Subject: Plush mouse with a cheese remote

Hello,

We supply toys and gifts to supermarkets and want a remote control mouse for children from six up. It is a plush mouse that scurries over the floor, with an infrared remote shaped like a wedge of cheese. From above it should pass for a real mouse, with no machinery in sight. We expect to sell 200,000 sets a year.

The mouse should be at most 110 mm long with its tail, 45 mm wide and 35 mm high. The remote must suit a child's hand: at most 65 x 65 x 20 mm. The set should weigh no more than 55 g with its cells.

The mouse has to run forward and back, steer both ways and spin on the spot. We want 0.5 m/s on smooth indoor floors and control from 3 m. Two children must be able to play side by side with a set each. Our shops sell LR44 cells, so both units should use them, at 4.5 V. The mouse may draw 0.45 W when running and should run for 12 minutes on a set of cells. Its own plush and household fluff must not stop it.

The set has to pass ASTM F963. Eyes, ears and tail must each stand a 70 N pull. The cells may only be reached with a tool, and whatever fastens them in must not come loose and get lost.

The packed set may cost us 3.00 US dollars ex works, with tooling spread over the first year. The maker is a general toy factory. It moulds, blows and thermoforms plastics, presses rubber, sews, die-cuts, prints, paints and assembles by hand. Electronics, metal stampings, wire parts, die castings and standard hardware come from suppliers nearby.

Please send us a design that we can take to tooling.

Regards,
Purchasing

## Design

**What the floor and the child ask**

Positions are from the floor under the middle of the drive axle, x forward. I estimate the mouse at 25 g of a 47 g set, so it weighs 0.245 N. The cases that size it are tyre slip, a 70 N pull on the trim, the voltage drop when the motors start, and the thumb on the remote.

**Making it scurry and spin**

1. *Two driven wheels, one motor each.* With a steered wheel 37.5 mm ahead of the axle, turned 30 degrees, the mouse would circle at 37.5 / tan 30 = 65 mm. It could not spin on the spot, and it would need a steering drive as well. Two motors do everything with no steering parts. A 6 mm acetal roller carries the nose and skids sideways in a spin.

2. *Two gear stages, 12.25 to 1.* The motor is a 6 x 12 mm coreless type that turns at 9,800 rpm on loaded cells. The wheel turns at 9,800 / 12.25 = 800 rpm, which on a 14 mm tyre gives 0.59 m/s. One stage with an 8-tooth pinion of module 0.3 would need 98 teeth, a gear 30 mm across. Two stages of 8 to 28 teeth need gears of 8.8 mm.

3. *Torque.* At 75% efficiency the wheel gets 0.04 x 12.25 x 0.75 = 0.37 mN m running and 1.10 mN m at stall. Even with the whole weight on the two wheels and a friction of 1, a tyre slips at 0.245 / 2 x 7 = 0.86 mN m. A blocked mouse spins its tyres and does not stall its motors.

4. *A 32 ohm winding.* Three LR44 cells have about 9 ohm inside. Two stalled motors make 16 ohm, so the rail holds 4.5 x 16 / 25 = 2.9 V. With 10 ohm motors it would fall to 1.6 V, and the receiver needs 2.5 V. On worn cells of 1.3 V the rail still dips to 2.5 V, so receiver and controller sit behind a diode and a 220 uF capacitor.

5. *Moulded gears on 1 mm steel pins.* The price aim rules out bought gearmotors. Pinion and wheel are acetal and the gear between them is nylon, since unlike plastics wear less on each other. The wheel and its gear are one moulding.

**Fitting it under a mouse's back**

6. *Motors crosswise, shafts pointing opposite ways.* Both motors and their first gear stages fit in a box 24.4 mm long and 19.8 mm wide. The box parts on the plane of the motors and gear pins, so everything drops in from above and no tool needs a slide. One ABS cover closes the forks, presses the motors down through foam, holds the axle and switch, and carries the board. It needs one screw.

7. *Cells ahead of the axle.* They lie across the mouse at x = 18.3. Behind the gearbox the bay would reach about x = -25, outside the rump at -22. Where they are, 1 - 18.3 / 37.5 = 51% of their weight rests on the driven wheels.

8. *Plush over a hard dome.* A 1.1 mm ABS dome lies under 1.5 mm plush. The hem is glued round the rim, and the case screws clamp it to 0.8 mm against the chassis's flange. The receiver looks up through a 7 mm opening in the dome, hidden by the plush.

**Trim made to stand a child's pull**

9. *Eyes and ears staked inside the dome.* The eye's ABS stem is 2.14 mm at its thinnest: 70 / 3.6 = 19 MPa, about half of what ABS yields at. The ear is TPU, which is softer, so its stem is thicker: 70 / 6.35 = 11 MPa, a high stress for soft PVC. Glue alone would hold only the pile.

10. *Tail threaded from inside.* A 5.6 mm flange bears behind a 2.5 mm hole. The tail is 2.4 mm thick from root to tip, so the TPU carries 70 / 4.52 = 15 MPa wherever it is gripped. A tip thinned to 1.5 mm would carry 40 MPa, about what TPU breaks at.

**The cheese**

11. *Two rockers over one silicone mat.* One rocker drives and the other steers. Four bought push switches would each have to be placed and soldered. One mat with four carbon pills does the same work and also returns the rockers.

12. *Openings on the seam.* The seam splits the emitter's hole, and the channel switch's slot opens onto it, so both halves pull straight. The two-way channel switch is meant to let two sets run together, each mouse keeping to the first channel it hears; the code for that isn't in the model yet.

13. *One cell bay for both units.* Both use the same contact, captive M1.6 screw, washer and nut. A snap door would open without a tool. This screw leaves its nut after 1.4 mm but can slide 2.0 mm in the door, so it comes free and stays there.

**Leads**

- All leads are 32 AWG, and those that run to a board end in keyed plugs. In the mouse they stay on the chassis, so the coat lifts off freely.
- Both motors stalled draw 0.18 A; the switch bears 0.3 A and the plugs 1 A.
- The remote's leads have slack folded in a trough, so its halves can lie side by side while plugged in.

**Making**

- Injection moulding: chassis, cover, dome, doors, remote halves and rockers in ABS; gears, wheels, roller, eyes, ears and tail. The 200,000 sets share the tools' cost. The dome's slanted trim holes are drilled in a jig, which keeps slides out of its tool.
- Rubber pressing: tyres and key mat.
- Die cutting and sewing: plush with three darts; foam pads.
- Suppliers: stamped contacts, wire pins, boards, motors, switches, and one size of case screw, 1.7 x 6, used seven times.

**Assembly and service**

1. Solder leads to motors, contacts and switch; press on the pinions; stretch on the tyres.
2. Put the door nut, roller and switch in the chassis, then the axle with its wheels, then the motors.
3. Roll the compound gears into their forks, grease them, and screw down the cover.
4. Push in the contacts, seat the board and plug in the leads.
5. Glue the plush to the dome, stake eyes and ears, thread the tail, and fit this coat with three screws from below.
6. Lay the remote's top face down and add rockers, mat and board. Push the door nut and contacts into the bottom, plug its leads into the board, close it and drive three screws.
7. Fit cells and doors, and test all directions with the plush on.

To service the drive, take out the three belly screws and lift off the coat, then the board, which lies over the cover's screw, and the cover.

**Check against the brief**

- Mouse size: met, about 98 x 41 x 31 mm.
- Remote size: met, about 57 x 54 x 18 mm over emitter and tilted rocker.
- Mass: met by estimate, 47 g; to be weighed.
- No machinery in sight from above: met, the wheels lie under the body and the plush covers the dome.
- LR44 cells at 4.5 V: met, three in series in each unit.
- All directions and spin: two separate drives provide them, but the spin isn't shown. Running, they turn the mouse with 2 x 0.37 / 7 x 13 = 1.4 mN m; the roller's sideways drag, 37.5 mm ahead, must be worked out against that.
- 0.5 m/s: 0.59 m/s calculated on loaded fresh cells, missed on worn ones. At 1.3 V a cell, what the winding's 1.6 V leaves falls from 2.0 to 1.4 V, and the speed to 0.41 m/s. No gear ratio alone cures that: the motors need a winding of about 24 ohm, and the voltage dip at a start must then be worked out again; then to be tested as the cells run down.
- 0.45 W: to be tested. The estimate for the motors alone, 4.5 V x 0.1 A, is right at the limit; the electronics add 3 mA, and each start briefly takes more. The controller must pulse the motors while the cells are fresh.
- 12 minutes: to be tested. It uses 20 mAh of a nominal 130 mAh, but button cells give less at 100 mA.
- 3 m control through plush: to be tested.
- Two sets together: two channels provided; to be tested. The code must keep two remotes on the same 38 kHz from drowning each other.
- Plush and fluff: to be tested. The first gear stages are covered and the wheel slots are narrow, but the wheels' gears stand partly outside the cover and nothing is sealed.
- 70 N pull: eyes calculated to hold in the plain stem only, root and head to be tested; ears, at 11 MPa in TPU, to be tested together with their staked heads; tail, at 15 MPa even when gripped at its tip, to be tested.
- Cells behind a tool, fastener kept: met on both units.
- Rest of ASTM F963: to be tested.
- 3.00 dollars: not costed, which must be done before tooling. Moulded gears, the key mat, slide-free tools and shared hardware serve it.
- Ready for tooling: missed, for want of a power switch that bears the current of shorted cells and a motor winding that keeps the speed on worn ones.

A trade-off I accept: the belly clears the floor by only 1.3 mm, so rugs will stop the mouse. The small gears overlap little at their widest centres, and this stays open: they mesh from 5.38 to 5.53 mm and their bores' play uses 5.40 to 5.50, so moulding tolerance and the nylon's swelling must fit in the rest, or the teeth must change. 
What I don't accept: with no fuse, shorted cells give about 4.5 / 9 = 0.5 A, which the leads bear but which exceeds the power switch's 0.3 A. A resettable fuse might never trip: one that passes the mouse's 0.18 A needs about twice that, 0.36 A, and worn cells give at most 3 x 1.3 / 9 = 0.43 A, less through the fuse's own resistance. The mouse needs a power switch that bears the short-circuit current. That current has to be measured on fresh cells first, and a switch of the same size found for it. Both units must be tested for heat with their cells shorted.

The model that follows still has the 0.3 A switch and the 32 ohm motors, and I won't release it for tooling until both are replaced.

design.py (build123d, millimetres) builds the pieces and their assembly, and ends with product, the parts list, where each made piece names the folder of its shop programs. Its other words: bodies: what moves as one, the first standing still; joins: how the copies of a body hold; joints: a tree, each at 0 in the pose drawn; holds_by: the pair that keeps a setting, or hand, or load; flexible: thin and springy; couples: gears, screws, belts and cables; rolls: how it runs on the floor; cables: drawn only; order: each copy with the way it comes from, and how far; show: about six seconds of the product at work; along: threaded on before the wire is fixed; beside: lies by the product; bends: pressed aside as the other moves; in_place: wound, tied or threaded where it sits; yearly: how many are made in a year; spec: the ratings, loads, sizes and flows of such a product; drives: what moves each axis. Part 1 of 2:

FILE: design.py
"""Plush infrared toy mouse with two driven wheels, and its cheese-wedge remote. Millimetres and degrees."""
import functools
import math

from build123d import *


# ---------------------------------------------------------------- common sizes
DRAFT = 0.7
RIB = 1.0
LEAD_IN = 0.3  # on pegs, sockets, forks and pilots
SCREW_D, SCREW_L, HEAD_D, HEAD_H = 1.7, 6, 3.2, 1.4  # thread-forming pan head
PILOT_D, PILOT_DEPTH, CLEAR_D, BOSS_D, WELL_D = 1.35, 5.5, 1.9, 3.4, 3.5
PIN_D, PIN_CHAMFER, BORE_D, SEAT_D = 1.0, 0.15, 1.05, 0.98  # steel pins, the bores that run on them and the slots that grip them
PEG_D, PEG_HOLE_D, POST_D = 1.4, 1.5, 3.0
BOARD_T, LEAD_HOLE_D = 0.8, 0.9
LEAD_D, LEAD_BEND = 0.5, 1.6  # 32 AWG

# Cell bay of both units: three LR44 cells (IEC 60086) in a stack
CELL_D, CELL_H, CELLS = 11.6, 5.4, 3
BAY_W, BAY_L, CELL_Z = 12, 19, 7
SIGN_L, SIGN_W, SIGN_Y, SIGN_DEEP = 3, 0.8, 5.5, 0.25  # polarity, sunk in the bay's roof
DOOR_T, DOOR_GAP, TAB_D, TAB_SEAT, TAB_H, TONGUE_LAP = 1.1, 0.1, 5.3, 2, 3.2, 0.9
# The door's screw slides 2 on its neck before its thread meets the retaining washer, and is out of its nut after 1.4
DOOR_SCREW_D, DOOR_SCREW_PITCH, DOOR_SCREW_L, NECK_D, NECK_L = 1.6, 0.35, 5, 1.1, 3.1
WASHER_D, WASHER_BORE, WASHER_T, WASHER_Z = 3.4, 1.2, 0.2, 2.9
# The nut is shut in its pocket, within the screw's reach: in the mouse by the motor over it, in the remote by a post of the top
NUT_AF, NUT_H, NUT_Z, NUT_BOSS_D, NUT_BOSS_TOP, NUT_PINCH = 3.2, 1.3, 5.6, 5.5, 7.2, 0.08  # ISO 4032 M1.6
STRIP_T, LEAF_W, LEAF_SLOT, LEAF_ROOT, LEAF_CROWN, LEAF_TIP = 0.2, 3, 0.4, -3.1, 2.7, 0.8
LEAF_R, LEAF_TURN, LEAF_FREE = 0.8, 25, 9  # each leaf presses with 2.3 N, and with 0.5 N if three cells are 1.2 short
CONTACT_W, CONTACT_FOOT, CONTACT_TOP, BARB_OUT, BARB_Y = 6.4, -4.9, 4.9, 0.2, -1  # heights from the cells' axis
TAG_W, TAG_Y, TAG_L, EYELET_D, EYELET_OUT = 2.4, 6, 3.9, 1.5, 2.7
HOLDER_T, HOLDER_Z, RAIL_W, RAIL_TOP, RAIL_GAP = 1.2, 1.2, 1.1, 4.8, 0.1
LEAF_HIGH = (BAY_L - CELLS * CELL_H) / 2
LEAF_PEAK = LEAF_HIGH + 0.07  # before its crown is rounded
LEAF_ANGLE = math.degrees(math.atan2(LEAF_PEAK - STRIP_T, LEAF_CROWN - LEAF_ROOT))

# ---------------------------------------------------------------- mouse, outside, in its own frame: nose toward +x, origin on the floor under the axle
MOUSE = Rot(0, 0, -90)
BELLY, WAIST = 1.3, 3.8
# Control rows of the body, from waist to crown: height, rump x, nose x, half width, x of the widest place, bluntness of the snout
BODY = [(WAIST, -22, 46, 20.3, -1.5, 0.44), (14.5, -21.7, 45.7, 20, -1.5, 0.44), (26.5, -17.5, 30.5, 20, 0.5, 0.58),
        (31.3, -10, 12, 9.7, 0.5, 0.5), (31.3, 0.5, 0.5, 0, 0.5, 0.55)]
CHEEK, RUMP = 0.58, 0.56  # fullness of the plan ahead of and behind the widest place
FUR_T, SHELL_T = 1.5, 1.1
# The hem is glued round the shell's rim, and the case screws clamp it there to 0.8 with the chassis's flange
RIM_Z, FLANGE_INSET, HEM_GAP = 3.1, 1.7, 0.6
BELLY_INSET = FUR_T + SHELL_T + HEM_GAP
DARTS, DART_D, DART_DEEP = [(0.89, 0.26), (2, 0.4), (3.11, 0.26)], 1.6, 0.35  # around and up of each sewn dart's point; drawn as creases
EYE_D, EYE_AT, EYE_PROUD = 4.5, (38, 6.9, 15.1), 0.3
EAR_D, EAR_AT, EAR_FACING, EAR_TILT, EAR_PROUD, EAR_FOOT_D, EAR_CUP, EAR_T = 8, (27.1, 8.4, 22.1), 50, 37, 1.1, 4.2, 0.6, 1.1
EYE_STEM_D, EAR_STEM_D, STEM_PLAY, FOOT_SUNK, STAKE_SEAT = 2.2, 2.9, 0.1, 0.7, 3  # depths under the fur's surface
STEM_HOLE_OUT, STEM_HOLE_IN = 0.5, STAKE_SEAT + 0.5
NOSE_FROM, NOSE_TO, NOSE_H = 4.4, 12.2, 0.55
STITCHES = (2.2, 3.2, 3.7, 3.9, 3.9, 3.7, 3.4, 3.1, 2.8, 2.6, 2.4, 2.1, 1.6)  # widths, from the bottom up
TAIL_Z, TAIL_ROOT_D, TAIL_TIP_D = 6.5, 2.4, 2.4  # as thick at the tip, where a child may pull
TAIL_PATH = [(-22, TAIL_Z), (-31, 7.2), (-41, 7.3), (-50, 6.2)]
TAIL_FLANGE_X, TAIL_FLANGE_D, TAIL_FLANGE_T = -19, 5.6, 1.8  # bears all round inside the shell
WINDOW_AT, WINDOW_D = (0.5, 0), 7  # infrared passes here under the fur

# ---------------------------------------------------------------- mouse, inside: all of it
FLOOR = BELLY + RIB
LIP_TOP = 5.5
WHEEL_D, WHEEL_W, TRACK, WHEEL_CLEAR = 14, 3, 26, 0.6
RIM_D, BEAD_D, BEAD_W, TYRE_STRETCH, HUB_D = 10.6, 11.4, 1, 0.5, 2.8
AXLE_Z, AXLE_L = WHEEL_D / 2, 32.2
GATE_FLAT, GATE_DIMPLE_D, GATE_DIMPLE_DEEP = 0.3, 0.9, 0.1  # they sink the gates' pips on the wheel's bead and the roller's side
MODULE, PINION_TEETH, GEAR_TEETH, SHIFT, PRESSURE_ANGLE = 0.3, 8, 28, 0.4, 20
PINION_TIP_D, PINION_ROOT_D, GEAR_TIP_D, GEAR_ROOT_D = 3.2, 1.94, 8.8, 7.3  # they mesh at centres of 5.38 to 5.53; the bores let these stray from 5.40 to 5.50
STAGE = GEAR_TEETH / PINION_TEETH
CENTRES = MODULE * (PINION_TEETH + GEAR_TEETH) / 2 + 0.05
TRAIN_ANGLE = 60  # of the gear pin, seen from the axle
PIN_X = CENTRES * math.cos(math.radians(TRAIN_ANGLE))
SPLIT = AXLE_Z + CENTRES * math.sin(math.radians(TRAIN_ANGLE))  # the gearbox parts on the pins' and motors' axes
MOTOR_X = PIN_X + CENTRES
MOTOR_D, MOTOR_L, SHAFT_D, SHAFT_L, KNURL_D, PINION_BORE_D, CRADLE_D = 6, 12, 0.8, 3.8, 0.86, 0.78, 6.05
PAD, PAD_Y, PAD_SQUEEZE = (4, 5, 1), -1.5, 0.35  # foam in the cover presses each motor into its cradles
# Places along the axle, for the left train; the right one is the same, turned about z
PIN_Y, PIN_L, PIN_HEAD_D, PIN_HEAD_H = 1.5, 9, 1.7, 0.8
INNER_RIB_Y, MOTOR_FACE_Y, BEARING_WALL_T = 1.65, 4.6, 1.1
PINION_Y, PINION_W = 6.2, 2.2
COMPOUND_Y, COMPOUND_HUB, COMPOUND_GEAR_W, COMPOUND_L = 5.9, 0.4, 1.5, 4.4
WHEEL_GEAR_Y, THRUST, END_PLAY, AXLE_POST_T = 8.3, 0.3, 0.2, 1.9
AXLE_POST_Y, AXLE_POST_TOP = (TRACK + WHEEL_W) / 2 + THRUST + END_PLAY, AXLE_Z + PIN_D / 2
BOX_X, BOX_Y = MOTOR_X + CRADLE_D / 2 + RIB, 9.9
COVER_CEILING = SPLIT + MOTOR_D / 2 + 0.1
COVER_T, COVER_GAP = 1.15, 0.2
COVER_TOP = COVER_CEILING + COVER_T
HOOD_R = GEAR_TIP_D / 2 + 0.35
COVER_SCREW_AT = (PIN_X, PIN_Y - PIN_HEAD_H - 0.15 - BOSS_D / 2 - 0.05)
BAY_X = BOX_X + BAY_W / 2 + 0.1
MOUSE_TAB, MOUSE_TONGUES = (180, BAY_W / 2), [(0, BAY_W / 2, y, 3) for y in (-5.5, 5.5)]  # direction, edge of the bay, offset, width
CASE_SCREWS, CASE_SEAT = [(-14.2, 7.1), (-14.2, -7.1), (27.8, 0)], 6
ROLLER_X, ROLLER_D, ROLLER_W, ROLLER_HUB_D, ROLLER_PIN_L, FORK_W, FOOT_W = 37.5, 6, 3, 2.2, 7, 3.2, 1.4
ROLLER_Z, ROLLER_WELL = ROLLER_D / 2, ROLLER_W / 2 + THRUST + END_PLAY
FORK_TOP, ROLLER_GATE = ROLLER_Z + PIN_D / 2, ((ROLLER_HUB_D + GATE_DIMPLE_D) / 2 + 0.05, 0)
SWITCH_X, SWITCH_Z, SWITCH_BODY, SWITCH_PITCH, SWITCH_PIN_L, SWITCH_TRAVEL, KNOB = -14.25, 4.4, (3.6, 8.6, 3.5), 2.5, 4, 2, 1.5  # SS-12D00G3
MOUSE_BOARD, MOUSE_BOARD_X, MOUSE_BOARD_Z = (25, 18), 3.7, 17.7
MOUSE_PEGS = [(10.2, 6.7), (-6.6, -6.7)]
RECEIVER_AT, RECEIVER_BODY, RECEIVER_Z, RECEIVER_PITCH = (-5.2, -1.2), (7, 6, 3.9), 4.5, 2.54  # TSOP34838
SOCKET, PLUG_BODY, PLUG_OUT, PLUG_PITCH, PLUG_PINCH = (4.25, 4, 2.9), (3, 3, 1.9), 2, 1, 0.04  # JST SH, two ways, side entry
MOUSE_SOCKETS = {"supply": (15.4, 1.2, 0), "left": (MOTOR_X, -8.2, -90), "right": (-5.6, 8.2, 90)}  # mouth x, y and direction

# ---------------------------------------------------------------- remote, in its own frame: tip toward +x
REMOTE = Location((-17, 99, 0), (0, 0, -36))
TIP_X, CORNER_AT, CORNER_R, BACK_X = 27, (-13, 21.3), 5.7, -22.2
REMOTE_H, SEAM, TOP_LEAN, TOP_EDGE_R, BOTTOM_LEAN, BOTTOM_EDGE_R = 16, 7.5, 11, 3.6, 1.5, 1.5
CASE_T, RIM_T, LIP_T, LIP_H, LIP_GAP = 1.4, 1, 0.8, 0.9, 0.15
FLANK = math.degrees(math.atan2(CORNER_AT[1], TIP_X - CORNER_AT[0]))
# Holes of the cheese: x, y and z of a ball's centre, and its radius
BITES = [(-20.8, -8.5, 18.6, 5.4), (4.8, 18.9, 17.6, 6)]
DIMPLES = [(-14, 1.2, 17.7, 2.3), (19, -8, 17.9, 2.8), (-6.5, -22.1, 17.7, 2.7), (17.8, 9.9, 17.4, 2.9), (-16, 14.5, 19, 3.6), (-16, -15.5, 19.2, 3.4)]
LAMP_X, LAMP_Z, LED_D, LED_HOLE_D, LED_PITCH = 17.5, 11.7, 3, 3.1, 2.54
EMITTER_X, EMITTER_LEAD_X = 29.1, 26.6
# Rockers: pivot x, y, direction of the length; lobes anticlockwise (along, across, radius, radius of the hollow after it); trunnions' reach to each side
DRIVE_ROCKER = dict(at=(4.7, 6.4, -28), lobes=[(6.3, 0, 4.5, 4), (0, 1, 3.8, 2), (-6.3, 0, 4.5, 3), (0, 1, 3.8, 3)], reach=(-4.1, 6.3),
                    dimples=[(6, 0), (-5.6, 0.4)])
STEER_ROCKER = dict(at=(-1.3, -6.3, 63), lobes=[(4.9, 0, 4.5, 1.4), (-4.9, 0, 4.4, 15)], reach=(-5.4, 3.5), dimples=[(-1.8, -0.4)])
ROCKER_TOP, ROCKER_GAP, ROCKER_TILT = 16.8, 0.3, 7
PIVOT_Z, TRUNNION_D, KEY_SPAN, PLUNGER_D = 13.3, 1.4, 4.5, 2.4
REMOTE_BOARD_Z, REMOTE_BOARD_INSET, REMOTE_BOARD_ENDS, REMOTE_BOARD_HALF = 9.6, 2.4, (-6.2, 28.2), 17
MAT_Z = REMOTE_BOARD_Z + BOARD_T
MAT_T, DOME_D, DOME_TOP_D, DOME_H, PILL_D, PILL_T, KEY_GAP = 0.6, 5.4, 3, 2.6, 2.4, 0.4, 0.35
MAT_OUTLINE = [(-6.2, 12.2), (3, 12.2), (12.4, 7), (11.2, -8), (-0.8, -13.8), (-6.8, -13.8)]
REMOTE_PEGS = [(-4, 3.2), (8.5, -5.3)]
KEY_POSTS, KEY_POST_D = [(8.8, 4.2), (1.2, 9), (-3.6, -10.3)], 2.2  # under the keys that lie far from the pegs
REMOTE_SCREWS, REMOTE_SEAT = [(22.6, 0), (-12.8, 20), (-12.8, -20)], REMOTE_BOARD_Z - RIB
REMOTE_BAY_X = -13
REMOTE_TAB, REMOTE_TONGUES = (90, BAY_L / 2), [(-90, BAY_L / 2, x, 2) for x in (-4.9, 4.9)]
NUT_POST_D, NUT_POST_OUT = 2.2, 1.9  # over the outer corner of the door's nut, clear of the contact's tag
REMOTE_SOCKET = (3.4, 0.5, 180)
TROUGH_X, TROUGH_W, TROUGH_TOP = (1, 6), 2, 5.5  # keeps the leads' slack clear of the posts
CHANNEL_ALONG, CHANNEL_SLOT = 20, 4.2
CHANNEL_BODY, CHANNEL_TRAVEL, CHANNEL_KNOB = (6.7, 2.6, 1.4), 1.6, (1.3, 4, 1.1)  # MSK-12C02
CHANNEL_INSET, CHANNEL_PEG_D, CHANNEL_PEG_PITCH, CHANNEL_PEG_Y = 0.8, 0.75, 3, -1.27  # from the board's edge, and from the switch's face

UP = (Align.CENTER, Align.CENTER, Align.MIN)
DOWN = (Align.CENTER, Align.CENTER, Align.MAX)


# ---------------------------------------------------------------- features that many pieces use
def slope(height, angle=DRAFT):
    return abs(height) * math.tan(math.radians(angle))


def rib(x0, x1, y0, y1, root, end, mode=Mode.ADD, tip=0):
    """A drafted rib or pocket: its sizes hold at its free end, and it widens toward its root. tip chamfers that end."""
    levels = [(root, slope(end - root)), (end - math.copysign(tip, end - root), 0), (end, -tip)][:3 if tip else 2]
    faces = [Face.make_rect(abs(x1 - x0) + 2 * grow, abs(y1 - y0) + 2 * grow, Plane(((x0 + x1) / 2, (y0 + y1) / 2, z))) for z, grow in levels]
    return loft(faces, ruled=True, mode=mode)


def boss(places, d, root, end, mode=Mode.ADD, tip=0, mouth=0):
    """Drafted round bosses or cored holes, d across at the free end. tip chamfers that end, and mouth flares the root."""
    way, wide = math.copysign(1, end - root), d / 2 + slope(end - root)
    levels = [(wide + mouth, root), (wide, root + way * mouth), (d / 2, end - way * tip), (d / 2 - tip, end)]
    with BuildSketch(Plane.XZ) as section:
        Polygon(*[(0, root), *dict.fromkeys(levels), (0, end)][::int(way)], align=None)
    with BuildPart() as one:
        revolve(section.sketch, Axis.Z)
    with Locations(*places):
        return add(one.part, mode=mode)


def lead_in(x0, x1, y, z, side):
    """Chamfers a wall's top edge that runs along x, on the face that looks toward side."""
    out, far = 0.1, LEAD_IN + 0.1
    with BuildSketch(Plane.YZ.offset(x0 - out)) as corner:
        Polygon(*[(y + side * out, z - far), (y + side * out, z + out), (y - side * far, z + out)][::side], align=None)
    return extrude(corner.sketch, x1 - x0 + 2 * out, dir=(1, 0, 0), mode=Mode.SUBTRACT)


def pin_slot(x, z, y0, y1):
    """A slot along y that grips a pin, with a V to lead it in. Its fork ends level with the pin's top."""
    r, top = SEAT_D / 2, z + PIN_D / 2
    with BuildSketch(Plane.XZ.offset(-y1)) as slot:
        with BuildLine():
            Polyline((x + r, z), (x + r, top - LEAD_IN), (x + r + LEAD_IN, top), (x - r - LEAD_IN, top), (x - r, top - LEAD_IN), (x - r, z))
            ThreePointArc((x - r, z), (x, z - r), (x + r, z))
        make_face()
    return extrude(slot.sketch, y1 - y0, dir=(0, -1, 0), mode=Mode.SUBTRACT)


def across(x, z, d, y0, y1, mode=Mode.SUBTRACT):
    """A seat or bore along y."""
    with Locations((x, (y0 + y1) / 2, z)):
        return Cylinder(d / 2, abs(y1 - y0), rotation=(90, 0, 0), mode=mode)


def arch(x, z, radius, y0, y1, foot, mode=Mode.ADD):
    """A round-topped vault about the y direction, drafted down to its foot."""
    wide, long = slope(z - foot), slope(z + radius - foot)
    with BuildSketch(Plane.XZ.offset(-y1 - long)) as section:
        with BuildLine():
            Polyline((x - radius, z), (x - radius - wide, foot), (x + radius + wide, foot), (x + radius, z))
            ThreePointArc((x + radius, z), (x, z + radius), (x - radius, z))
        make_face()
    with BuildPart() as vault:
        extrude(section.sketch, y1 - y0 + 2 * long)
        rib(x - radius - 1, x + radius + 1, y0 + slope(radius + 1), y1 - slope(radius + 1), foot, z + radius + 1, Mode.INTERSECT)
    return add(vault.part, mode=mode)


def screw_towers(places, belly, seat):
    """Hollow towers that sink the case screws' heads."""
    boss(places, WELL_D + 2 * RIB - 0.2, belly + RIB / 2, seat + RIB)
    boss(places, WELL_D, belly, seat, Mode.SUBTRACT)
    boss(places, CLEAR_D, seat, seat + RIB, Mode.SUBTRACT)


# ---------------------------------------------------------------- cell bay, door and contacts, with z = 0 on the outer face
def tab_at(tab):
    way, edge = tab
    return Rot(0, 0, way) * Pos(edge + RIB + TAB_D / 2, 0)


def tab_shape(tab, grow, height, mode=Mode.ADD):
    """The door's screw tab."""
    with BuildSketch() as outline:
        with Locations(tab_at(tab)):
            Circle(TAB_D / 2 + grow)
            Rectangle(TAB_D / 2 + RIB + 0.3, TAB_D + 2 * grow, align=(Align.MAX, Align.CENTER))
    return extrude(outline.sketch, height, taper=DRAFT, mode=mode)


def bay_walls(tab):
    with BuildPart() as walls:
        arch(0, CELL_Z + SIGN_DEEP, BAY_W / 2 + RIB, -BAY_L / 2 - RIB - 0.1, BAY_L / 2 + RIB + 0.1, 0)
        tab_shape(tab, RIB + DOOR_GAP, TAB_H + RIB)
        boss([tuple(tab_at(tab).position)[:2]], NUT_BOSS_D, TAB_H, NUT_BOSS_TOP)
    return walls.part


def polarity_signs():
    """A plus, a cell and a minus, sunk in the roof of the bay."""
    with BuildPart() as signs:
        with BuildSketch(Plane.XY.offset(CELL_Z)):
            with Locations((0, SIGN_Y), (0, -SIGN_Y)):
                Rectangle(SIGN_L, SIGN_W)
            with Locations((0, -SIGN_Y)):
                Rectangle(SIGN_W, SIGN_L)
            Rectangle(2 * SIGN_L - SIGN_W, SIGN_L - SIGN_W)
            Rectangle(SIGN_L, SIGN_L - SIGN_W, align=(Align.CENTER, Align.MIN))
        extrude(amount=BAY_W)
        across(0, CELL_Z, BAY_W + 2 * SIGN_DEEP, -BAY_L / 2, BAY_L / 2, Mode.INTERSECT)
    return signs.part


def bay_room(tab, tongues, floor):
    """What the core takes out from below: the bay, the tab's pocket and the tongues' notches."""
    with BuildPart() as room:
        arch(0, CELL_Z, BAY_W / 2, -BAY_L / 2, BAY_L / 2, 0)
        add(polarity_signs())
        tab_shape(tab, DOOR_GAP + 0.05, TAB_H)
        for side in (1, -1):  # holders of the contacts; they stop a cell before it flattens a leaf
            half = CONTACT_W / 2 + RIB + 0.1
            rib(-half, half, side * (BAY_L / 2 - HOLDER_T), side * (BAY_L / 2 + RIB - 0.15), CELL_Z + BAY_W / 2 + RIB, HOLDER_Z, Mode.SUBTRACT, tip=LEAD_IN)
        for way, edge, offset, width in tongues:
            with Locations(Rot(0, 0, way) * Pos(edge - LEAF_HIGH, offset)):
                Box(LEAF_HIGH + RIB + 0.2, width + 0.3, floor + RIB + 0.1, align=(Align.MIN, Align.CENTER, Align.MIN))
    return room.part


def bay_openings(tab):
    """What the cavity takes out from above: a slot with a ledge and two rails for each contact, a step for its tag, and the pocket of the door's nut."""
    roof, ledge, half = CELL_Z + SIGN_DEEP + BAY_W / 2 + RIB + 0.1, CELL_Z + CONTACT_FOOT, CONTACT_W / 2 + 0.03
    with BuildPart() as openings:
        for side in (1, -1):
            back = BAY_L / 2 - slope(CONTACT_FOOT)
            rib(-half, half, side * (back - STRIP_T - RAIL_GAP), side * back, roof, ledge)
            rib(RAIL_W - half, half - RAIL_W, side * (back - LEAF_HIGH), side * back, roof, ledge)
            half_up, back_up = half + slope(RAIL_TOP - ledge), back + slope(RAIL_TOP - ledge)
            rib(-half_up, half_up, side * (back - LEAF_HIGH - 0.1), side * back_up, roof, RAIL_TOP)
            rib(-BAY_W / 2, BAY_W / 2, side * (back - LEAF_HIGH - 0.3), side * (BAY_L / 2 + RIB + 0.5), roof, CELL_Z + TAG_Y - LEAF_R - LEAD_IN)
        with Locations(tab_at(tab)):
            Cylinder(CLEAR_D / 2, NUT_Z, align=UP)
        tight, wide = NUT_AF - NUT_PINCH, NUT_AF + 2 * LEAD_IN
        for z, flats in ((NUT_Z, tight), (NUT_BOSS_TOP - LEAD_IN, tight), (NUT_BOSS_TOP, wide - NUT_PINCH), (NUT_BOSS_TOP + 2, wide)):
            with BuildSketch(Plane(tab_at(tab)).offset(z)):
                RegularPolygon(flats / 2, 6, major_radius=False)
        loft(ruled=True)
    return openings.part


def door(tab, tongues, floor):
    with BuildPart() as p:
        Box(BAY_W - DOOR_GAP, BAY_L - DOOR_GAP, DOOR_T, align=UP)
        tab_shape(tab, 0, DOOR_T)
        with Locations(tab_at(tab)):
            Cylinder(TAB_D / 2 - 0.05, TAB_H, align=UP)
            Cylinder(WELL_D / 2, TAB_SEAT, align=UP, mode=Mode.SUBTRACT)
            Cylinder(CLEAR_D / 2, TAB_H, align=UP, mode=Mode.SUBTRACT)
            with Locations((0, 0, WASHER_Z)):
                Cylinder(WASHER_D / 2 - 0.02, TAB_H, align=UP, mode=Mode.SUBTRACT)  # seat of the retaining washer
        for way, edge, offset, width in tongues:
            face = edge + RIB + 0.2
            with BuildSketch(Plane(Rot(0, 0, way) * Pos(0, offset) * Rot(90, 0, 0))):
                Polygon((edge - 0.5, 0), (face - 0.5, 0), (face - 0.15, floor + 0.05), (face + TONGUE_LAP, floor + 0.05), (face + TONGUE_LAP, floor + 0.7),
                        (face + TONGUE_LAP - 0.3, floor + RIB), (edge, floor + RIB), (edge - 0.5, DOOR_T), align=None)
            extrude(amount=width / 2, both=True)
    return p.part


def make_mouse_door():
    return door(MOUSE_TAB, MOUSE_TONGUES, RIB)


def make_remote_door():
    return door(REMOTE_TAB, REMOTE_TONGUES, CASE_T)


def contact_outline():
    """Right half of the plate, from its chamfered foot past the barb to the root of the tag."""
    x = CONTACT_W / 2
    return [(x - LEAD_IN, CONTACT_FOOT), (x, CONTACT_FOOT + LEAD_IN), (x, BARB_Y - 1), (x + BARB_OUT, BARB_Y), (x + BARB_OUT, BARB_Y + 0.4), (x, BARB_Y + 0.6),
            (x, CONTACT_TOP), (TAG_W / 2, CONTACT_TOP)]


def make_cell_contact():
    """A barbed plate with a lanced leaf that presses on the cell, and a tag that holds the lead clear of the bay."""
    half = contact_outline()
    crown = Vector(LEAF_CROWN, LEAF_PEAK)
    with BuildPart() as p:
        with BuildSketch():
            Polygon(*half, *[(-x, y) for x, y in half[::-1]], align=None)
            with Locations((0, LEAF_ROOT - LEAF_SLOT)):
                Rectangle(LEAF_W + 2 * LEAF_SLOT, LEAF_CROWN + LEAF_TIP - LEAF_ROOT + 2 * LEAF_SLOT, align=(Align.CENTER, Align.MIN), mode=Mode.SUBTRACT)
        extrude(amount=STRIP_T)
        leaf = [(LEAF_ROOT - 2 * LEAF_SLOT, STRIP_T), (LEAF_ROOT, STRIP_T), crown, crown + Vector(LEAF_TIP, 0).rotate(Axis.Z, LEAF_ANGLE - LEAF_TURN)]
        tag = [(CONTACT_TOP - LEAF_SLOT, STRIP_T), (TAG_Y, STRIP_T), (TAG_Y, -TAG_L)]
        for corners, radius, width in ((leaf, LEAF_R + STRIP_T / 2, LEAF_W), (tag, LEAF_R + STRIP_T, TAG_W)):
            with BuildSketch(Plane.YZ):
                with BuildLine():
                    FilletPolyline(*corners, radius=radius)
                    offset(amount=STRIP_T, side=Side.RIGHT)
                make_face()
            extrude(amount=width / 2, both=True)
        across(0, -EYELET_OUT, EYELET_D, TAG_Y - 1, TAG_Y + 1)
    return p.part


def make_cell():
    with BuildPart() as p:
        Cylinder(CELL_D / 2, CELL_H - 0.3, align=UP)
        fillet(p.edges().filter_by(GeomType.CIRCLE), 0.4)
        Cylinder(4.5, CELL_H, align=UP)  # minus cap
    return p.part


def screw(*shank):
    """shank: its outline from the tip up to the head."""
    with BuildPart() as p:
        with BuildSketch(Plane.XZ):
            Polygon((0, HEAD_H), (0, shank[0][1]), *shank, (HEAD_D / 2, 0), (HEAD_D / 2, 0.8), (1.1, HEAD_H), align=None)
        revolve(axis=Axis.Z)
        with Locations((0, 0, HEAD_H)), PolarLocations(0, 2, angular_range=180):
            Box(1.8, 0.4, 0.8, align=DOWN, mode=Mode.SUBTRACT)
    return p.part


def make_screw():
    return screw((0.15, -SCREW_L), (SCREW_D / 2, 1.4 - SCREW_L), (SCREW_D / 2, 0))


def make_door_screw():
    """A machine screw with a long neck, which slides in the retaining washer."""
    r = DOOR_SCREW_D / 2
    return screw((NECK_D / 2, -DOOR_SCREW_L), (r, 0.2 - DOOR_SCREW_L), (r, -NECK_L), (NECK_D / 2, -NECK_L), (NECK_D / 2, 0))


def make_retaining_washer():
    """Its three teeth spring over the screw's thread and close behind it."""
    with BuildPart() as p:
        with BuildSketch():
            Circle(WASHER_D / 2)
            Circle(WASHER_BORE / 2, mode=Mode.SUBTRACT)
            with PolarLocations(WASHER_D / 4, 3):
                Rectangle(WASHER_D / 4, WASHER_T, mode=Mode.SUBTRACT)
        extrude(amount=WASHER_T)
    return p.part


def make_door_nut():
    with BuildPart() as p:
        with BuildSketch():
            RegularPolygon(NUT_AF / 2, 6, major_radius=False)
            Circle(DOOR_SCREW_D / 2, mode=Mode.SUBTRACT)
        extrude(amount=NUT_H)
    return p.part


# ---------------------------------------------------------------- mouse: the body's surface
def bezier(rows, t):
    while len(rows) > 1:
        rows = [[a + (b - a) * t for a, b in zip(p, q)] for p, q in zip(rows, rows[1:])]
    return rows[0]


def fur_point(around, up):
    """A point of the outside. around: 0 at the nose, 1 at the left flank, 2 at the rump, 3 at the right flank; up: 0 at the waist, 1 at the crown."""
    z, rump, nose, half, widest, blunt = bezier(BODY, up)
    around %= 4
    turn = min(around, 4 - around)
    front = [(nose, 0), (nose, blunt * half), (widest + CHEEK * (nose - widest), half), (widest, half)]
    back = [(widest, half), (widest + RUMP * (rump - widest), half), (rump, RUMP * half), (rump, 0)]
    x, y = bezier(front, turn) if turn <= 1 else bezier(back, turn - 1)
    return Vector(x, y if around <= 2 else -y, z)


def fur_normal(around, up, step=0.001):
    along = fur_point(around + step, up) - fur_point(around - step, up)
    return along.cross(fur_point(around, up + step) - fur_point(around, up - step)).normalized()


def nearest(point):
    """Where on the left side the outside comes closest to a point, as (around, up)."""
    best, step = (0.6, 0.4), 0.2
    while step > 0.0005:
        best = min(((best[0] + i * step, best[1] + k * step / 2) for i in (-1, 0, 1) for k in (-1, 0, 1)), key=lambda at: (fur_point(*at) - Vector(point)).length)
        step *= 0.7
    return best


AROUND = [k / 10 for k in range(10)] + [1 + k / 6 for k in range(12)] + [3 + k / 10 for k in range(10)]
LEVELS = [k * 0.08 for k in range(13)]


def contour(up, inset, z=None):
    """A ring round the body, inset under the outside; with z it is laid level at that height."""
    points = [fur_point(a, up) - fur_normal(a, up) * inset for a in AROUND]
    if z is not None:
        points = [Vector(p.X, p.Y, z) for p in points]
    knots = [0]
    for a, b in zip(AROUND, AROUND[1:] + [4]):
        knots.append(knots[-1] + (fur_point(b, 0) - fur_point(a, 0)).length)
    return Wire([Edge.make_spline(points, periodic=True, parameters=knots)])


def hem_rings(inset):
    """Below the waist the outside turns under toward the belly."""
    radius = WAIST - BELLY
    return [contour(0, radius - (radius - inset) * math.cos(a), WAIST - (radius - inset) * math.sin(a)) for a in map(math.radians, (80, 53, 26))]


def dome(inset, under=()):
    """All that lies more than inset under the outside, from the waist up, and down through the rings under it."""
    crown = contour(LEVELS[-1], inset, fur_point(0, LEVELS[-1]).Z - inset)
    return Solid.make_loft([*under, contour(0, inset, WAIST), *(contour(up, inset) for up in LEVELS[1:-1]), crown])


@functools.cache
def shell_body():
    """The shell's outside, with its rounded rim."""
    return dome(FUR_T, hem_rings(FUR_T)).split(Plane.XY.offset(RIM_Z))


def plan(inset, z0, z1, lean=0, tip=0):
    """A slice with the body's plan, drawn in by inset at z0. tip chamfers its top."""
    top = inset + slope(z1 - z0, lean)
    return Solid.make_loft([contour(0, inset, z0), contour(0, top, z1 - 2 * tip), contour(0, top + tip, z1)][:3 if tip else 2], ruled=True)


def trim_seat(point, side):
    """z points out of the head, from the fur's surface; x is the way that an ear faces."""
    around, up = nearest(point)
    out, facing = fur_normal(side * around, up), Vector(1, 0, 0).rotate(Axis.Z, side * EAR_FACING)
    return Plane(fur_point(side * around, up), x_dir=facing - out * facing.dot(out), z_dir=out).location


EYE_SEATS, EAR_SEATS = ([trim_seat(point, side) for side in (1, -1)] for point in (EYE_AT, EAR_AT))
TAIL_SEAT = Pos(TAIL_PATH[0][0], 0, TAIL_Z) * Rot(0, -90, 0)
STEM_HOLES = [(seat, d + STEM_PLAY) for seats, d in ((EYE_SEATS, EYE_STEM_D), (EAR_SEATS, EAR_STEM_D), ([TAIL_SEAT], TAIL_ROOT_D)) for seat in seats]
EAR_RIM = Pos(0, 0, EAR_PROUD) * Rot(0, EAR_TILT, 0) * Pos(0, 0, EAR_T + EAR_CUP)  # z points out of the cup


def stem_holes():
    """For the eyes, ears and tail."""
    for seat, d in STEM_HOLES:
        with Locations(seat * Pos(0, 0, STEM_HOLE_OUT)):
            Cylinder(d / 2, STEM_HOLE_OUT + STEM_HOLE_IN, align=DOWN, mode=Mode.SUBTRACT)


def dart_creases(inset):
    """The seams of the three darts, sunk in the surface that lies inset under the outside."""
    radius = DART_D / 2 + inset
    for around, up in DARTS:
        rises = [radius - inset - depth for depth in (DART_DEEP, DART_DEEP, -0.1)]
        dart = Edge.make_three_point_arc(*(fur_point(around, up * k / 2) + fur_normal(around, up * k / 2) * rise for k, rise in enumerate(rises)))
        with BuildSketch(Plane(dart @ 0, z_dir=dart % 0)) as thread:
            Circle(radius)
        sweep(thread.sketch, dart, mode=Mode.SUBTRACT)


def make_fur():
    # Knitted plush, drawn as one skin as thick as its pile. It ends at the chassis's lip; the spare hem that stands up in the gap there is left out
    with BuildPart() as p:
        add(dome(0, hem_rings(0)))
        split(bisect_by=Plane.XY.offset(RIM_Z - FUR_T))
        add(shell_body(), mode=Mode.SUBTRACT)
        add(plan(BELLY_INSET, 0, WAIST), mode=Mode.SUBTRACT)
        dart_creases(0)
        stem_holes()
    return p.part


def moulded_shell():
    """The dome under the fur."""
    inset = FUR_T + SHELL_T
    with BuildPart() as posts:
        boss(CASE_SCREWS, BOSS_D, 30, CASE_SEAT + RIB)
        boss(MOUSE_PEGS, POST_D, 30, MOUSE_BOARD_Z + BOARD_T)
        for x, y in CASE_SCREWS[:2]:  # ties to the rump
            rib(x - 6, x, y - RIB / 2, y + RIB / 2, 30, CASE_SEAT + RIB + 0.5)
        for side in (1, -1):  # feet that close the forks and bear on the ends of the roller's pin and the axle
            rib(ROLLER_X - FOOT_W / 2, ROLLER_X + FOOT_W / 2, side * (ROLLER_WELL + 0.1), side * (ROLLER_WELL + 0.1 + RIB), 20, FORK_TOP)
            rib(-FOOT_W / 2, FOOT_W / 2, side * (AXLE_POST_Y + 0.1), side * BODY[0][3], 22, AXLE_POST_TOP)
        rib(ROLLER_X - RIB / 2, ROLLER_X + RIB / 2, -ROLLER_WELL - RIB / 2, ROLLER_WELL + RIB / 2, 20, LIP_TOP + 1.5)  # a web ties the roller's feet to the snout
        rib(ROLLER_X, BODY[0][2], -RIB / 2, RIB / 2, 20, LIP_TOP + 1.5)
        boss(CASE_SCREWS, PILOT_D - 0.1, CASE_SEAT + RIB, CASE_SEAT + RIB + PILOT_DEPTH, Mode.SUBTRACT, mouth=LEAD_IN)
        boss(MOUSE_PEGS, PEG_HOLE_D + 0.1, MOUSE_BOARD_Z + BOARD_T, MOUSE_BOARD_Z + BOARD_T + 2, Mode.SUBTRACT, mouth=LEAD_IN)
    with BuildPart() as room:
        add(dome(inset, [contour(0, inset - slope(WAIST - BELLY, 1.5), BELLY)]))
        with Locations(*EYE_SEATS, *EAR_SEATS), Locations((0, 0, -STAKE_SEAT)):
            Cylinder(EAR_D, STAKE_SEAT, align=UP, mode=Mode.SUBTRACT)  # leaves a flat for each staked head
        add(posts.part, mode=Mode.SUBTRACT)
    with BuildPart() as p:
        add(shell_body())
        add(room.part, mode=Mode.SUBTRACT)
        boss([WINDOW_AT], WINDOW_D, 32, 26, Mode.SUBTRACT)
    return p.part


def make_shell():
    with BuildPart() as p:
        add(moulded_shell())
        stem_holes()
    return p.part


def stem(d, staked):
    """A stem through fur and shell. Its end is heat-staked to a head inside; as moulded it stands straight, with the same volume."""
    with BuildPart() as head:
        with Locations((0, 0, -STAKE_SEAT)):
            Cylinder(0.85 * d, 0.6 * d, align=DOWN)
        fillet(head.edges().sort_by(Axis.Z)[0], 0.4 * d)
    thin = d - 2 * slope(STAKE_SEAT - FOOT_SUNK)
    if staked:
        boss([(0, 0)], thin, -FOOT_SUNK, -STAKE_SEAT)
        add(head.part)
    else:
        length = head.part.volume / (math.pi * (thin - slope(1.6 * d)) ** 2 / 4)
        boss([(0, 0)], thin - 2 * slope(length), -FOOT_SUNK, -STAKE_SEAT - length, tip=LEAD_IN)


def make_eye(staked=True):
    """A bead on a stem. Its flat back clamps the fur on the shell."""
    with BuildPart() as p:
        with Locations((0, 0, EYE_PROUD)):
            Sphere(EYE_D / 2)
        split(bisect_by=Plane.XY.offset(-FOOT_SUNK))
        stem(EYE_STEM_D, staked)
    return p.part


def make_ear(staked=True):
    """A tilted cup on a foot that clamps the fur on the shell."""
    r = EAR_D / 2 - EAR_T / 2
    with BuildPart() as cup:
        with BuildSketch(Plane.XZ):
            with BuildLine():
                TangentArc((0, -EAR_CUP), (r, 0), tangent=(1, 0))
                ThreePointArc((r, 0), (EAR_D / 2, -EAR_T / 2), (r, -EAR_T - 0.1))
                TangentArc((0, -EAR_T - EAR_CUP), (r, -EAR_T - 0.1), tangent=(1, 0))
                Line((0, -EAR_T - EAR_CUP), (0, -EAR_CUP))
            make_face()
        revolve(axis=Axis.Z)
    with BuildPart() as p:
        boss([(0, 0)], EAR_FOOT_D, EAR_D / 2, -FOOT_SUNK)
        split(bisect_by=Plane(EAR_RIM).offset(-EAR_T), keep=Keep.BOTTOM)
        add(EAR_RIM * cup.part)
        stem(EAR_STEM_D, staked)
    return p.part


def make_nose():
    # Satin stitch across the snout, half sunk in the pile: one solid with a ridge for each stitch
    low, high = (next(k / 500 for k in range(500) if fur_point(0, k / 500).Z > z) for z in (NOSE_FROM, NOSE_TO))
    pitch = (high - low) / (len(STITCHES) - 1)
    with BuildPart() as p:
        for k, width in enumerate(STITCHES):
            for step, full in ((-0.5, 0.88), (0, 1), (0.5, 0.7))[:3 if k == len(STITCHES) - 1 else 2]:
                up = low + (k + step) * pitch
                out = fur_normal(0, up)
                with BuildSketch(Plane(fur_point(0, up) - out * 0.03 * width, x_dir=(0, 1, 0), z_dir=out.cross(Vector(0, 1, 0)))):
                    Ellipse(width / 2 - (1 - full), NOSE_H * full)
        loft(ruled=True)
    return p.part


def make_tail():
    path = Edge.make_spline([Vector(x, 0, z) for x, z in TAIL_PATH], [Vector(-1, 0, 0), Vector(-1, 0, -0.2)])
    with BuildPart() as p:
        for k in range(9):
            with BuildSketch(Plane(path @ (k / 8), x_dir=(0, 1, 0), z_dir=path % (k / 8))):
                Circle((TAIL_ROOT_D + (TAIL_TIP_D - TAIL_ROOT_D) * k / 8) / 2)
        loft()
        with Locations(Plane(path @ 1, x_dir=(0, 1, 0), z_dir=path % 1).location):
            Sphere(TAIL_TIP_D / 2 - 0.05)  # rounds the tip
        extrude(p.faces().sort_by(Axis.X)[-1], TAIL_FLANGE_X - TAIL_PATH[0][0])
        with BuildSketch(Plane.YZ.offset(TAIL_FLANGE_X)):
            with Locations((0, TAIL_Z)):
                Circle(TAIL_FLANGE_D / 2)
                Rectangle(TAIL_FLANGE_D, TAIL_FLANGE_D / 2, align=(Align.CENTER, Align.MAX))  # its square foot stands in the chassis's notch
        extrude(amount=TAIL_FLANGE_T)
    return p.part


# ---------------------------------------------------------------- mouse: chassis and gearbox
MOUSE_BAY = Pos(BAY_X, 0, BELLY)
BEARING_WALL = (MOTOR_FACE_Y + 0.05, MOTOR_FACE_Y + 0.05 + BEARING_WALL_T)
INNER_RIB = (INNER_RIB_Y, INNER_RIB_Y + RIB)
TAIL_Y = MOTOR_FACE_Y - MOTOR_L
PAD_Z = SPLIT + MOTOR_D / 2 - PAD_SQUEEZE


def motor_seats(mode):
    """Half of each lies in the chassis and half in the cover."""
    across(MOTOR_X, SPLIT, CRADLE_D, TAIL_Y - END_PLAY, MOTOR_FACE_Y + 0.05, mode)
    across(MOTOR_X, SPLIT, SHAFT_D + 1, MOTOR_FACE_Y, BEARING_WALL[1] + 0.5, mode)
    across(MOTOR_X, SPLIT, 2.4, -BOX_Y - 0.5, TAIL_Y, mode)  # the motor's leads


def gearbox_half():
    """The chassis's walls for one train."""
    slot, side_wall = SEAT_D / 2 + slope(SPLIT - FLOOR), GEAR_TIP_D / 2 + 0.6
    fork, fork_top = (PIN_X - FORK_W / 2, PIN_X + FORK_W / 2), SPLIT + PIN_D / 2
    thrust = COMPOUND_Y + COMPOUND_HUB + COMPOUND_GEAR_W + END_PLAY
    with BuildPart() as p:
        rib(-FORK_W / 2, FORK_W / 2, BEARING_WALL[0], WHEEL_GEAR_Y - END_PLAY, BELLY, AXLE_POST_TOP)  # saddle of the axle
        across(PIN_X, SPLIT, 2 * HOOD_R, BEARING_WALL[0], WHEEL_GEAR_Y)  # the compound gear's teeth pass over it
        rib(BOX_X - RIB + 0.1, BOX_X, -BOX_Y, BOX_Y, BELLY, SPLIT)
        for side in (1, -1):
            rib(side_wall, BOX_X, side * (BOX_Y - RIB), side * BOX_Y, BELLY, SPLIT)
            rib(slot, BOX_X, side * BEARING_WALL[0], side * BEARING_WALL[1], BELLY, SPLIT)
        rib(slot, BOX_X, *INNER_RIB, BELLY, SPLIT)
        for y0, y1 in (INNER_RIB, BEARING_WALL):  # forks of the gear pin
            rib(*fork, y0 + slope(PIN_D / 2), y1 - slope(PIN_D / 2), SPLIT, fork_top)
        pin_slot(PIN_X, SPLIT, PIN_Y, BEARING_WALL[1] + 0.5)
        lead_in(*fork, INNER_RIB[0], fork_top, -1)
        lead_in(*fork, BEARING_WALL[1], fork_top, 1)
        rib(side_wall, side_wall + RIB, thrust, BOX_Y, BELLY, SPLIT)  # keeps the compound gear in its track
        lead_in(side_wall, side_wall + RIB, thrust, SPLIT, -1)
        rib(MOTOR_X - RIB / 2, MOTOR_X + RIB / 2, -BOX_Y + RIB / 2, TAIL_Y - END_PLAY, BELLY, SPLIT - 1.3)  # stop behind the motor
        lead_in(MOTOR_X - RIB / 2, MOTOR_X + RIB / 2, TAIL_Y - END_PLAY, SPLIT - 1.3, 1)
        rib(-FORK_W / 2, FORK_W / 2, AXLE_POST_Y, AXLE_POST_Y + AXLE_POST_T, BELLY, AXLE_POST_TOP)
        pin_slot(0, AXLE_Z, 0, AXLE_L / 2 + 0.1)
        lead_in(-FORK_W / 2, FORK_W / 2, WHEEL_GEAR_Y - END_PLAY, AXLE_POST_TOP, 1)
        lead_in(-FORK_W / 2, FORK_W / 2, AXLE_POST_Y, AXLE_POST_TOP, -1)
        motor_seats(Mode.SUBTRACT)
        boss([COVER_SCREW_AT], BOSS_D, BELLY, COVER_CEILING)
        rib(PIN_X - RIB / 2, PIN_X + RIB / 2, COVER_SCREW_AT[1], INNER_RIB[1] - 0.1, BELLY, SPLIT - PIN_HEAD_D / 2 - 0.2)  # ties the boss to the inner rib
        boss([COVER_SCREW_AT], PILOT_D - 0.1, COVER_CEILING, COVER_CEILING - PILOT_DEPTH, Mode.SUBTRACT, mouth=LEAD_IN)
    return p.part


def belly_pockets():
    """What the core takes out from below, besides the cell bay."""
    with BuildPart() as p:
        rib(SWITCH_X - 1.6, SWITCH_X + 1.6, -3.4, 3.4, BELLY, SWITCH_Z - RIB)  # room for a fingernail
        for side in (1, -1):
            boss([(side * COVER_SCREW_AT[0], side * COVER_SCREW_AT[1])], PILOT_D + 0.2, BELLY, COVER_CEILING - PILOT_DEPTH - RIB)
    return p.part


def make_chassis():
    w, l, _ = SWITCH_BODY
    with BuildPart() as p:
        add(plan(FLANGE_INSET, BELLY, FLOOR, 3))
        add(plan(BELLY_INSET, BELLY + RIB / 2, LIP_TOP, 1, LEAD_IN))
        add(plan(BELLY_INSET + RIB + 0.1, FLOOR, LIP_TOP + 1, -DRAFT), mode=Mode.SUBTRACT)
        half = TAIL_FLANGE_D / 2 + 0.2
        rib(BODY[0][1], TAIL_FLANGE_X + TAIL_FLANGE_T, -half, half, LIP_TOP + 2, TAIL_Z - half, Mode.SUBTRACT)  # notch for the tail's flange
        with PolarLocations(0, 2):
            add(gearbox_half())
        add(MOUSE_BAY * bay_walls(MOUSE_TAB))
        rib(BOX_X - RIB, BOX_X + COVER_GAP, -BOX_Y - RIB, BOX_Y + RIB, COVER_TOP, SPLIT, Mode.SUBTRACT)  # a step in the bay's vault seats the gearbox cover
        # Pocket of the power switch
        rib(SWITCH_X - w / 2 - RIB, -BOX_X + 0.5, -l / 2 - RIB, l / 2 + RIB, BELLY, SWITCH_Z + 2.5)
        rib(SWITCH_X - w / 2 - 0.1, SWITCH_X + w / 2 + 0.1, -l / 2 - 0.1, l / 2 + 0.1, SWITCH_Z + 2.5, SWITCH_Z, Mode.SUBTRACT)
        with Locations((SWITCH_X, 0, SWITCH_Z)):
            Box(KNOB + 0.4, KNOB + SWITCH_TRAVEL + 0.4, RIB, align=DOWN, mode=Mode.SUBTRACT)
        # Fork and window of the nose roller
        rib(ROLLER_X - FORK_W / 2, ROLLER_X + FORK_W / 2, -ROLLER_PIN_L / 2 - RIB, ROLLER_PIN_L / 2 + RIB, BELLY, FORK_TOP)
        pin_slot(ROLLER_X, ROLLER_Z, -ROLLER_PIN_L / 2 - 0.1, ROLLER_PIN_L / 2 + 0.1)
        rib(ROLLER_X - ROLLER_D / 2 - 0.4, ROLLER_X + ROLLER_D / 2 + 0.4, -ROLLER_WELL, ROLLER_WELL, LIP_TOP, BELLY, Mode.SUBTRACT)
        for side in (1, -1):
            lead_in(ROLLER_X - FORK_W / 2, ROLLER_X + FORK_W / 2, side * ROLLER_WELL, FORK_TOP, -side)
        screw_towers(CASE_SCREWS, BELLY, CASE_SEAT)
        add(belly_pockets(), mode=Mode.SUBTRACT)
        add(MOUSE_BAY * bay_room(MOUSE_TAB, MOUSE_TONGUES, RIB), mode=Mode.SUBTRACT)
        add(MOUSE_BAY * bay_openings(MOUSE_TAB), mode=Mode.SUBTRACT)
        chord = 2 * math.sqrt((WHEEL_D / 2 + WHEEL_CLEAR) ** 2 - (AXLE_Z - FLOOR) ** 2)
        with Locations((0, TRACK / 2 - 0.15, BELLY), (0, -TRACK / 2 + 0.15, BELLY)):
            Box(chord, WHEEL_W + 2 * WHEEL_CLEAR - 0.3, RIB, align=UP, mode=Mode.SUBTRACT)
    return p.part


def round_pad(grow, root, end):
    """The motor pad's recess, or the hump over it."""
    x, y = PAD[0] / 2 + grow, PAD[1] / 2 + grow
    rib(MOTOR_X - x, MOTOR_X + x, PAD_Y - y, PAD_Y + y, root, end)

def cover_half_room():
    """The hollow of the cover over one train, with the ribs that hold pin and motor left standing."""
    with BuildPart() as p:
        rib(SEAT_D / 2 - 0.05, BOX_X - RIB, -BOX_Y + COVER_T, BOX_Y - COVER_T, SPLIT, COVER_CEILING)
        rib(-SEAT_D, SEAT_D, BEARING_WALL[1], BOX_Y - COVER_T, SPLIT, COVER_CEILING)
        rib(0, BOX_X, *BEARING_WALL, COVER_CEILING, SPLIT, Mode.SUBTRACT)
        rib(0, BOX_X, -BEARING_WALL[1], -BEARING_WALL[0], COVER_CEILING, SPLIT, Mode.SUBTRACT)
        rib(0, BOX_X, *INNER_RIB, COVER_CEILING, SPLIT, Mode.SUBTRACT)
        arch(PIN_X, SPLIT + 0.05, HOOD_R, BEARING_WALL[1] + 0.05, BOX_Y - COVER_T, SPLIT)
        rib(PIN_X - FORK_W / 2 - 0.2, PIN_X + FORK_W / 2 + 0.2, PIN_Y, BEARING_WALL[1] + 0.5, SPLIT, SPLIT + PIN_D / 2)  # the ribs close the forks and bear on the pin
        across(PIN_X, SPLIT, PINION_TIP_D + 0.7, BEARING_WALL[1] + 0.5, BOX_Y + 1, Mode.ADD)
        motor_seats(Mode.ADD)
        round_pad(0.2, COVER_CEILING - 0.1, PAD_Z + PAD[2])
    return p.part


def make_gearbox_cover():
    with BuildPart() as humps:  # over the compound gear and the motor pad
        arch(PIN_X, SPLIT + 0.05, HOOD_R + COVER_T - 0.05, BEARING_WALL[0], BOX_Y, SPLIT)
        round_pad(COVER_T + 0.2, COVER_CEILING, PAD_Z + PAD[2] + COVER_T)
    with BuildPart() as p:
        rib(-BOX_X, BOX_X, -BOX_Y, BOX_Y, SPLIT, COVER_TOP)
        with PolarLocations(0, 2):
            add(humps.part)
            add(cover_half_room(), mode=Mode.SUBTRACT)
        rib(-PIN_D / 2 + 0.05, PIN_D / 2 - 0.05, -BEARING_WALL[1], BEARING_WALL[1], COVER_CEILING, AXLE_POST_TOP)  # keeps the axle down
        for side in (1, -1):  # spigots that enter two corners of the chassis's walls
            x, y = BOX_X - RIB, BOX_Y - RIB - 0.1
            rib(side * (x - RIB), side * x, side * (y - RIB), side * y, COVER_CEILING, SPLIT - 1.5, tip=LEAD_IN)
        for side in (1, -1):  # fingers on the switch
            y = side * (SWITCH_BODY[1] / 2 - 0.7)
            rib(SWITCH_X - 0.6, -BOX_X - 0.2, y - RIB / 2, y + RIB / 2, SPLIT, SWITCH_Z + SWITCH_BODY[2])
            rib(SWITCH_X - 0.7, -BOX_X + 0.3, y - RIB / 2 - 0.1, y + RIB / 2 + 0.1, SPLIT, SPLIT + 2.5)
        boss([COVER_SCREW_AT], CLEAR_D, COVER_CEILING, COVER_TOP, Mode.SUBTRACT)
        boss([(-COVER_SCREW_AT[0], -COVER_SCREW_AT[1])], PILOT_D - 0.15, COVER_CEILING, COVER_CEILING - 2, tip=LEAD_IN)
        boss(MOUSE_PEGS, POST_D - 0.2, COVER_TOP, MOUSE_BOARD_Z)
        boss(MOUSE_PEGS, PEG_D - 0.05, MOUSE_BOARD_Z, MOUSE_BOARD_Z + BOARD_T + 1.2, tip=LEAD_IN)
    return p.part


def make_motor_pad():
    with BuildPart() as p:
        with BuildSketch():
            RectangleRounded(*PAD[:2], 0.5)
        extrude(amount=PAD[2])
    return p.part


def teeth(count, shift, root_d, tip_d):
    """An involute outline with one tooth on +x."""
    pitch_r = MODULE * count / 2
    base_r = pitch_r * math.cos(math.radians(PRESSURE_ANGLE))
    involute = lambda r: math.tan(a := math.acos(min(base_r / r, 1))) - a
    thick = MODULE * (math.pi / 2 + 2 * shift * math.tan(math.radians(PRESSURE_ANGLE))) - 0.01
    start = max(base_r, root_d / 2)
    with BuildSketch() as outline:
        with BuildLine():
            for k in range(count):
                at = lambda r, side, k=k: Vector(r, 0).rotate(Axis.Z, 360 * k / count + side * math.degrees(thick / 2 / pitch_r + involute(pitch_r) - involute(r)))
                for side in (-1, 1):
                    Line(at(root_d / 2, side), at(start, side))
                    ThreePointArc(at(start, side), at((start + tip_d / 2) / 2, side), at(tip_d / 2, side))
                Line(at(tip_d / 2, -1), at(tip_d / 2, 1))
                Line(at(root_d / 2, 1), at(root_d / 2, -1, k + 1))
        make_face()
    return outline.sketch


pinion_teeth = functools.cache(lambda: teeth(PINION_TEETH, SHIFT, PINION_ROOT_D, PINION_TIP_D))
gear_teeth = functools.cache(lambda: teeth(GEAR_TEETH, -SHIFT, GEAR_ROOT_D, GEAR_TIP_D))


def make_pinion():
    with BuildPart() as p:
        extrude(pinion_teeth(), PINION_W)
        Cylinder(PINION_BORE_D / 2, PINION_W, align=UP, mode=Mode.SUBTRACT)
        chamfer(p.edges().filter_by(GeomType.CIRCLE).sort_by(SortBy.RADIUS)[:2], 0.1)
    return p.part


def make_compound_gear():
    with BuildPart() as p:
        Cylinder(HUB_D / 2, COMPOUND_HUB, align=UP)
        extrude(Pos(0, 0, COMPOUND_HUB) * gear_teeth(), COMPOUND_GEAR_W)
        extrude(Pos(0, 0, COMPOUND_HUB + COMPOUND_GEAR_W) * pinion_teeth(), COMPOUND_L - COMPOUND_HUB - COMPOUND_GEAR_W)
        Cylinder(BORE_D / 2, COMPOUND_L, align=UP, mode=Mode.SUBTRACT)
        Cone(BORE_D / 2 + 0.3, BORE_D / 2, 0.3, align=UP, mode=Mode.SUBTRACT)
    return p.part


def make_wheel():
    """Gear and rim in one, with z = 0 in the middle of the tyre's bead and the gear below."""
    half, gear_end = WHEEL_W / 2, WHEEL_GEAR_Y + THRUST - TRACK / 2
    with BuildPart() as p:
        extrude(Pos(0, 0, gear_end) * gear_teeth(), -half - gear_end)
        Cylinder(RIM_D / 2, WHEEL_W)
        Cylinder(BEAD_D / 2, BEAD_W)
        with Locations((BEAD_D / 2 - GATE_FLAT, 0)):
            Box(RIB, BEAD_D, BEAD_W, align=(Align.MIN, Align.CENTER, Align.CENTER), mode=Mode.SUBTRACT)
        boss([(0, 0)], RIM_D - 2 * RIB, half, -half + RIB, Mode.SUBTRACT)
        boss([(0, 0)], GEAR_ROOT_D - 2 * RIB + 0.2, gear_end, -half, Mode.SUBTRACT)
        boss([(0, 0)], HUB_D, -half, half + THRUST)
        boss([(0, 0)], HUB_D, -half, gear_end - THRUST)
        Cylinder(BORE_D / 2, 4 * WHEEL_W, mode=Mode.SUBTRACT)
        with Locations((0, 0, gear_end - THRUST)):
            Cone(BORE_D / 2 + 0.3, BORE_D / 2, 0.3, align=UP, mode=Mode.SUBTRACT)
    return p.part


def make_tyre():
    # Its bore is drawn as moulded, smaller than the rim, and its tread as it stands once stretched on
    with BuildPart() as p:
        Cylinder(WHEEL_D / 2, WHEEL_W)
        fillet(p.edges().filter_by(GeomType.CIRCLE), 0.8)
        Cylinder((RIM_D - TYRE_STRETCH) / 2, WHEEL_W, mode=Mode.SUBTRACT)
        Cylinder((BEAD_D - TYRE_STRETCH) / 2, BEAD_W, mode=Mode.SUBTRACT)
    return p.part


def make_roller():
    with BuildPart() as p:
        Cylinder(ROLLER_D / 2, ROLLER_W)
        fillet(p.edges().filter_by(GeomType.CIRCLE), 1.3)
        boss([ROLLER_GATE], GATE_DIMPLE_D, ROLLER_W / 2, ROLLER_W / 2 - GATE_DIMPLE_DEEP, Mode.SUBTRACT)
        Cylinder(ROLLER_HUB_D / 2, ROLLER_W + 2 * THRUST)
        Hole(BORE_D / 2)
        chamfer(p.edges().filter_by(lambda edge: edge.geom_type == GeomType.CIRCLE and abs(edge.radius - BORE_D / 2) < 0.01), PIN_CHAMFER)
    return p.part


def pin(length):
    with BuildPart() as p:
        Cylinder(PIN_D / 2, length)
        chamfer(p.edges().filter_by(GeomType.CIRCLE), PIN_CHAMFER)
    return p.part


def make_axle():
    return pin(AXLE_L)


def make_roller_pin():
    return pin(ROLLER_PIN_L)


def make_gear_pin():
    with BuildPart() as p:
        Cylinder(PIN_D / 2, PIN_L, align=UP)
        chamfer(p.edges().sort_by(Axis.Z)[-1], PIN_CHAMFER)
        Cylinder(PIN_HEAD_D / 2, PIN_HEAD_H, align=DOWN)
        fillet(p.edges().sort_by(Axis.Z)[0], 0.2)
    return p.part


# ---------------------------------------------------------------- bought electric parts and boards
def make_motor():
    with BuildPart() as p:
        Cylinder(MOTOR_D / 2, MOTOR_L, align=DOWN)
        chamfer(p.edges().filter_by(GeomType.CIRCLE), 0.2)
        Cylinder(SHAFT_D / 2 + 0.02, MOTOR_L - 2, align=DOWN, mode=Mode.SUBTRACT)
    return p.part


def make_motor_rotor():
    with BuildPart() as p:
        with Locations((0, 0, SHAFT_L)):
            Cylinder(SHAFT_D / 2, SHAFT_L + MOTOR_L - 2.05, align=DOWN)
        chamfer(p.edges().sort_by(Axis.Z)[-1], 0.1)
        with BuildSketch(Plane.XY.offset(SHAFT_L - PINION_W)), PolarLocations(KNURL_D / 2 - 0.07, 10):  # straight knurl
            RegularPolygon(0.07, 3)
        extrude(amount=PINION_W - 0.3)
    return p.part


def make_power_switch():
    with BuildPart() as p:
        Box(*SWITCH_BODY, align=UP)
        Box(KNOB + 0.1, KNOB + SWITCH_TRAVEL, 1.5, align=UP, mode=Mode.SUBTRACT)
        with Locations((0, 0, SWITCH_BODY[2])), GridLocations(0, SWITCH_PITCH, 1, 3):
            Box(0.3, 0.5, SWITCH_PIN_L, align=UP)
    return p.part


def make_power_knob():
    with BuildPart() as p:
        with Locations((0, 0, 1.45)):
            Box(KNOB, KNOB, SWITCH_Z + 1.45 - BELLY - 0.1, align=DOWN)
    return p.part


def make_socket():
    """z = 0 on the board, the mouth at x = 0 facing +x."""
    with BuildPart() as p:
        Box(*SOCKET, align=(Align.MAX, Align.CENTER, Align.MIN))
        with Locations((0, 0, 0.5)):
            Box(*PLUG_BODY, align=(Align.MAX, Align.CENTER, Align.MIN), mode=Mode.SUBTRACT)
        with Locations((0, 0, 2.4)):
            Box(3, 1, 0.25, align=(Align.MAX, Align.CENTER, Align.MIN), mode=Mode.SUBTRACT)  # keyway
    return p.part
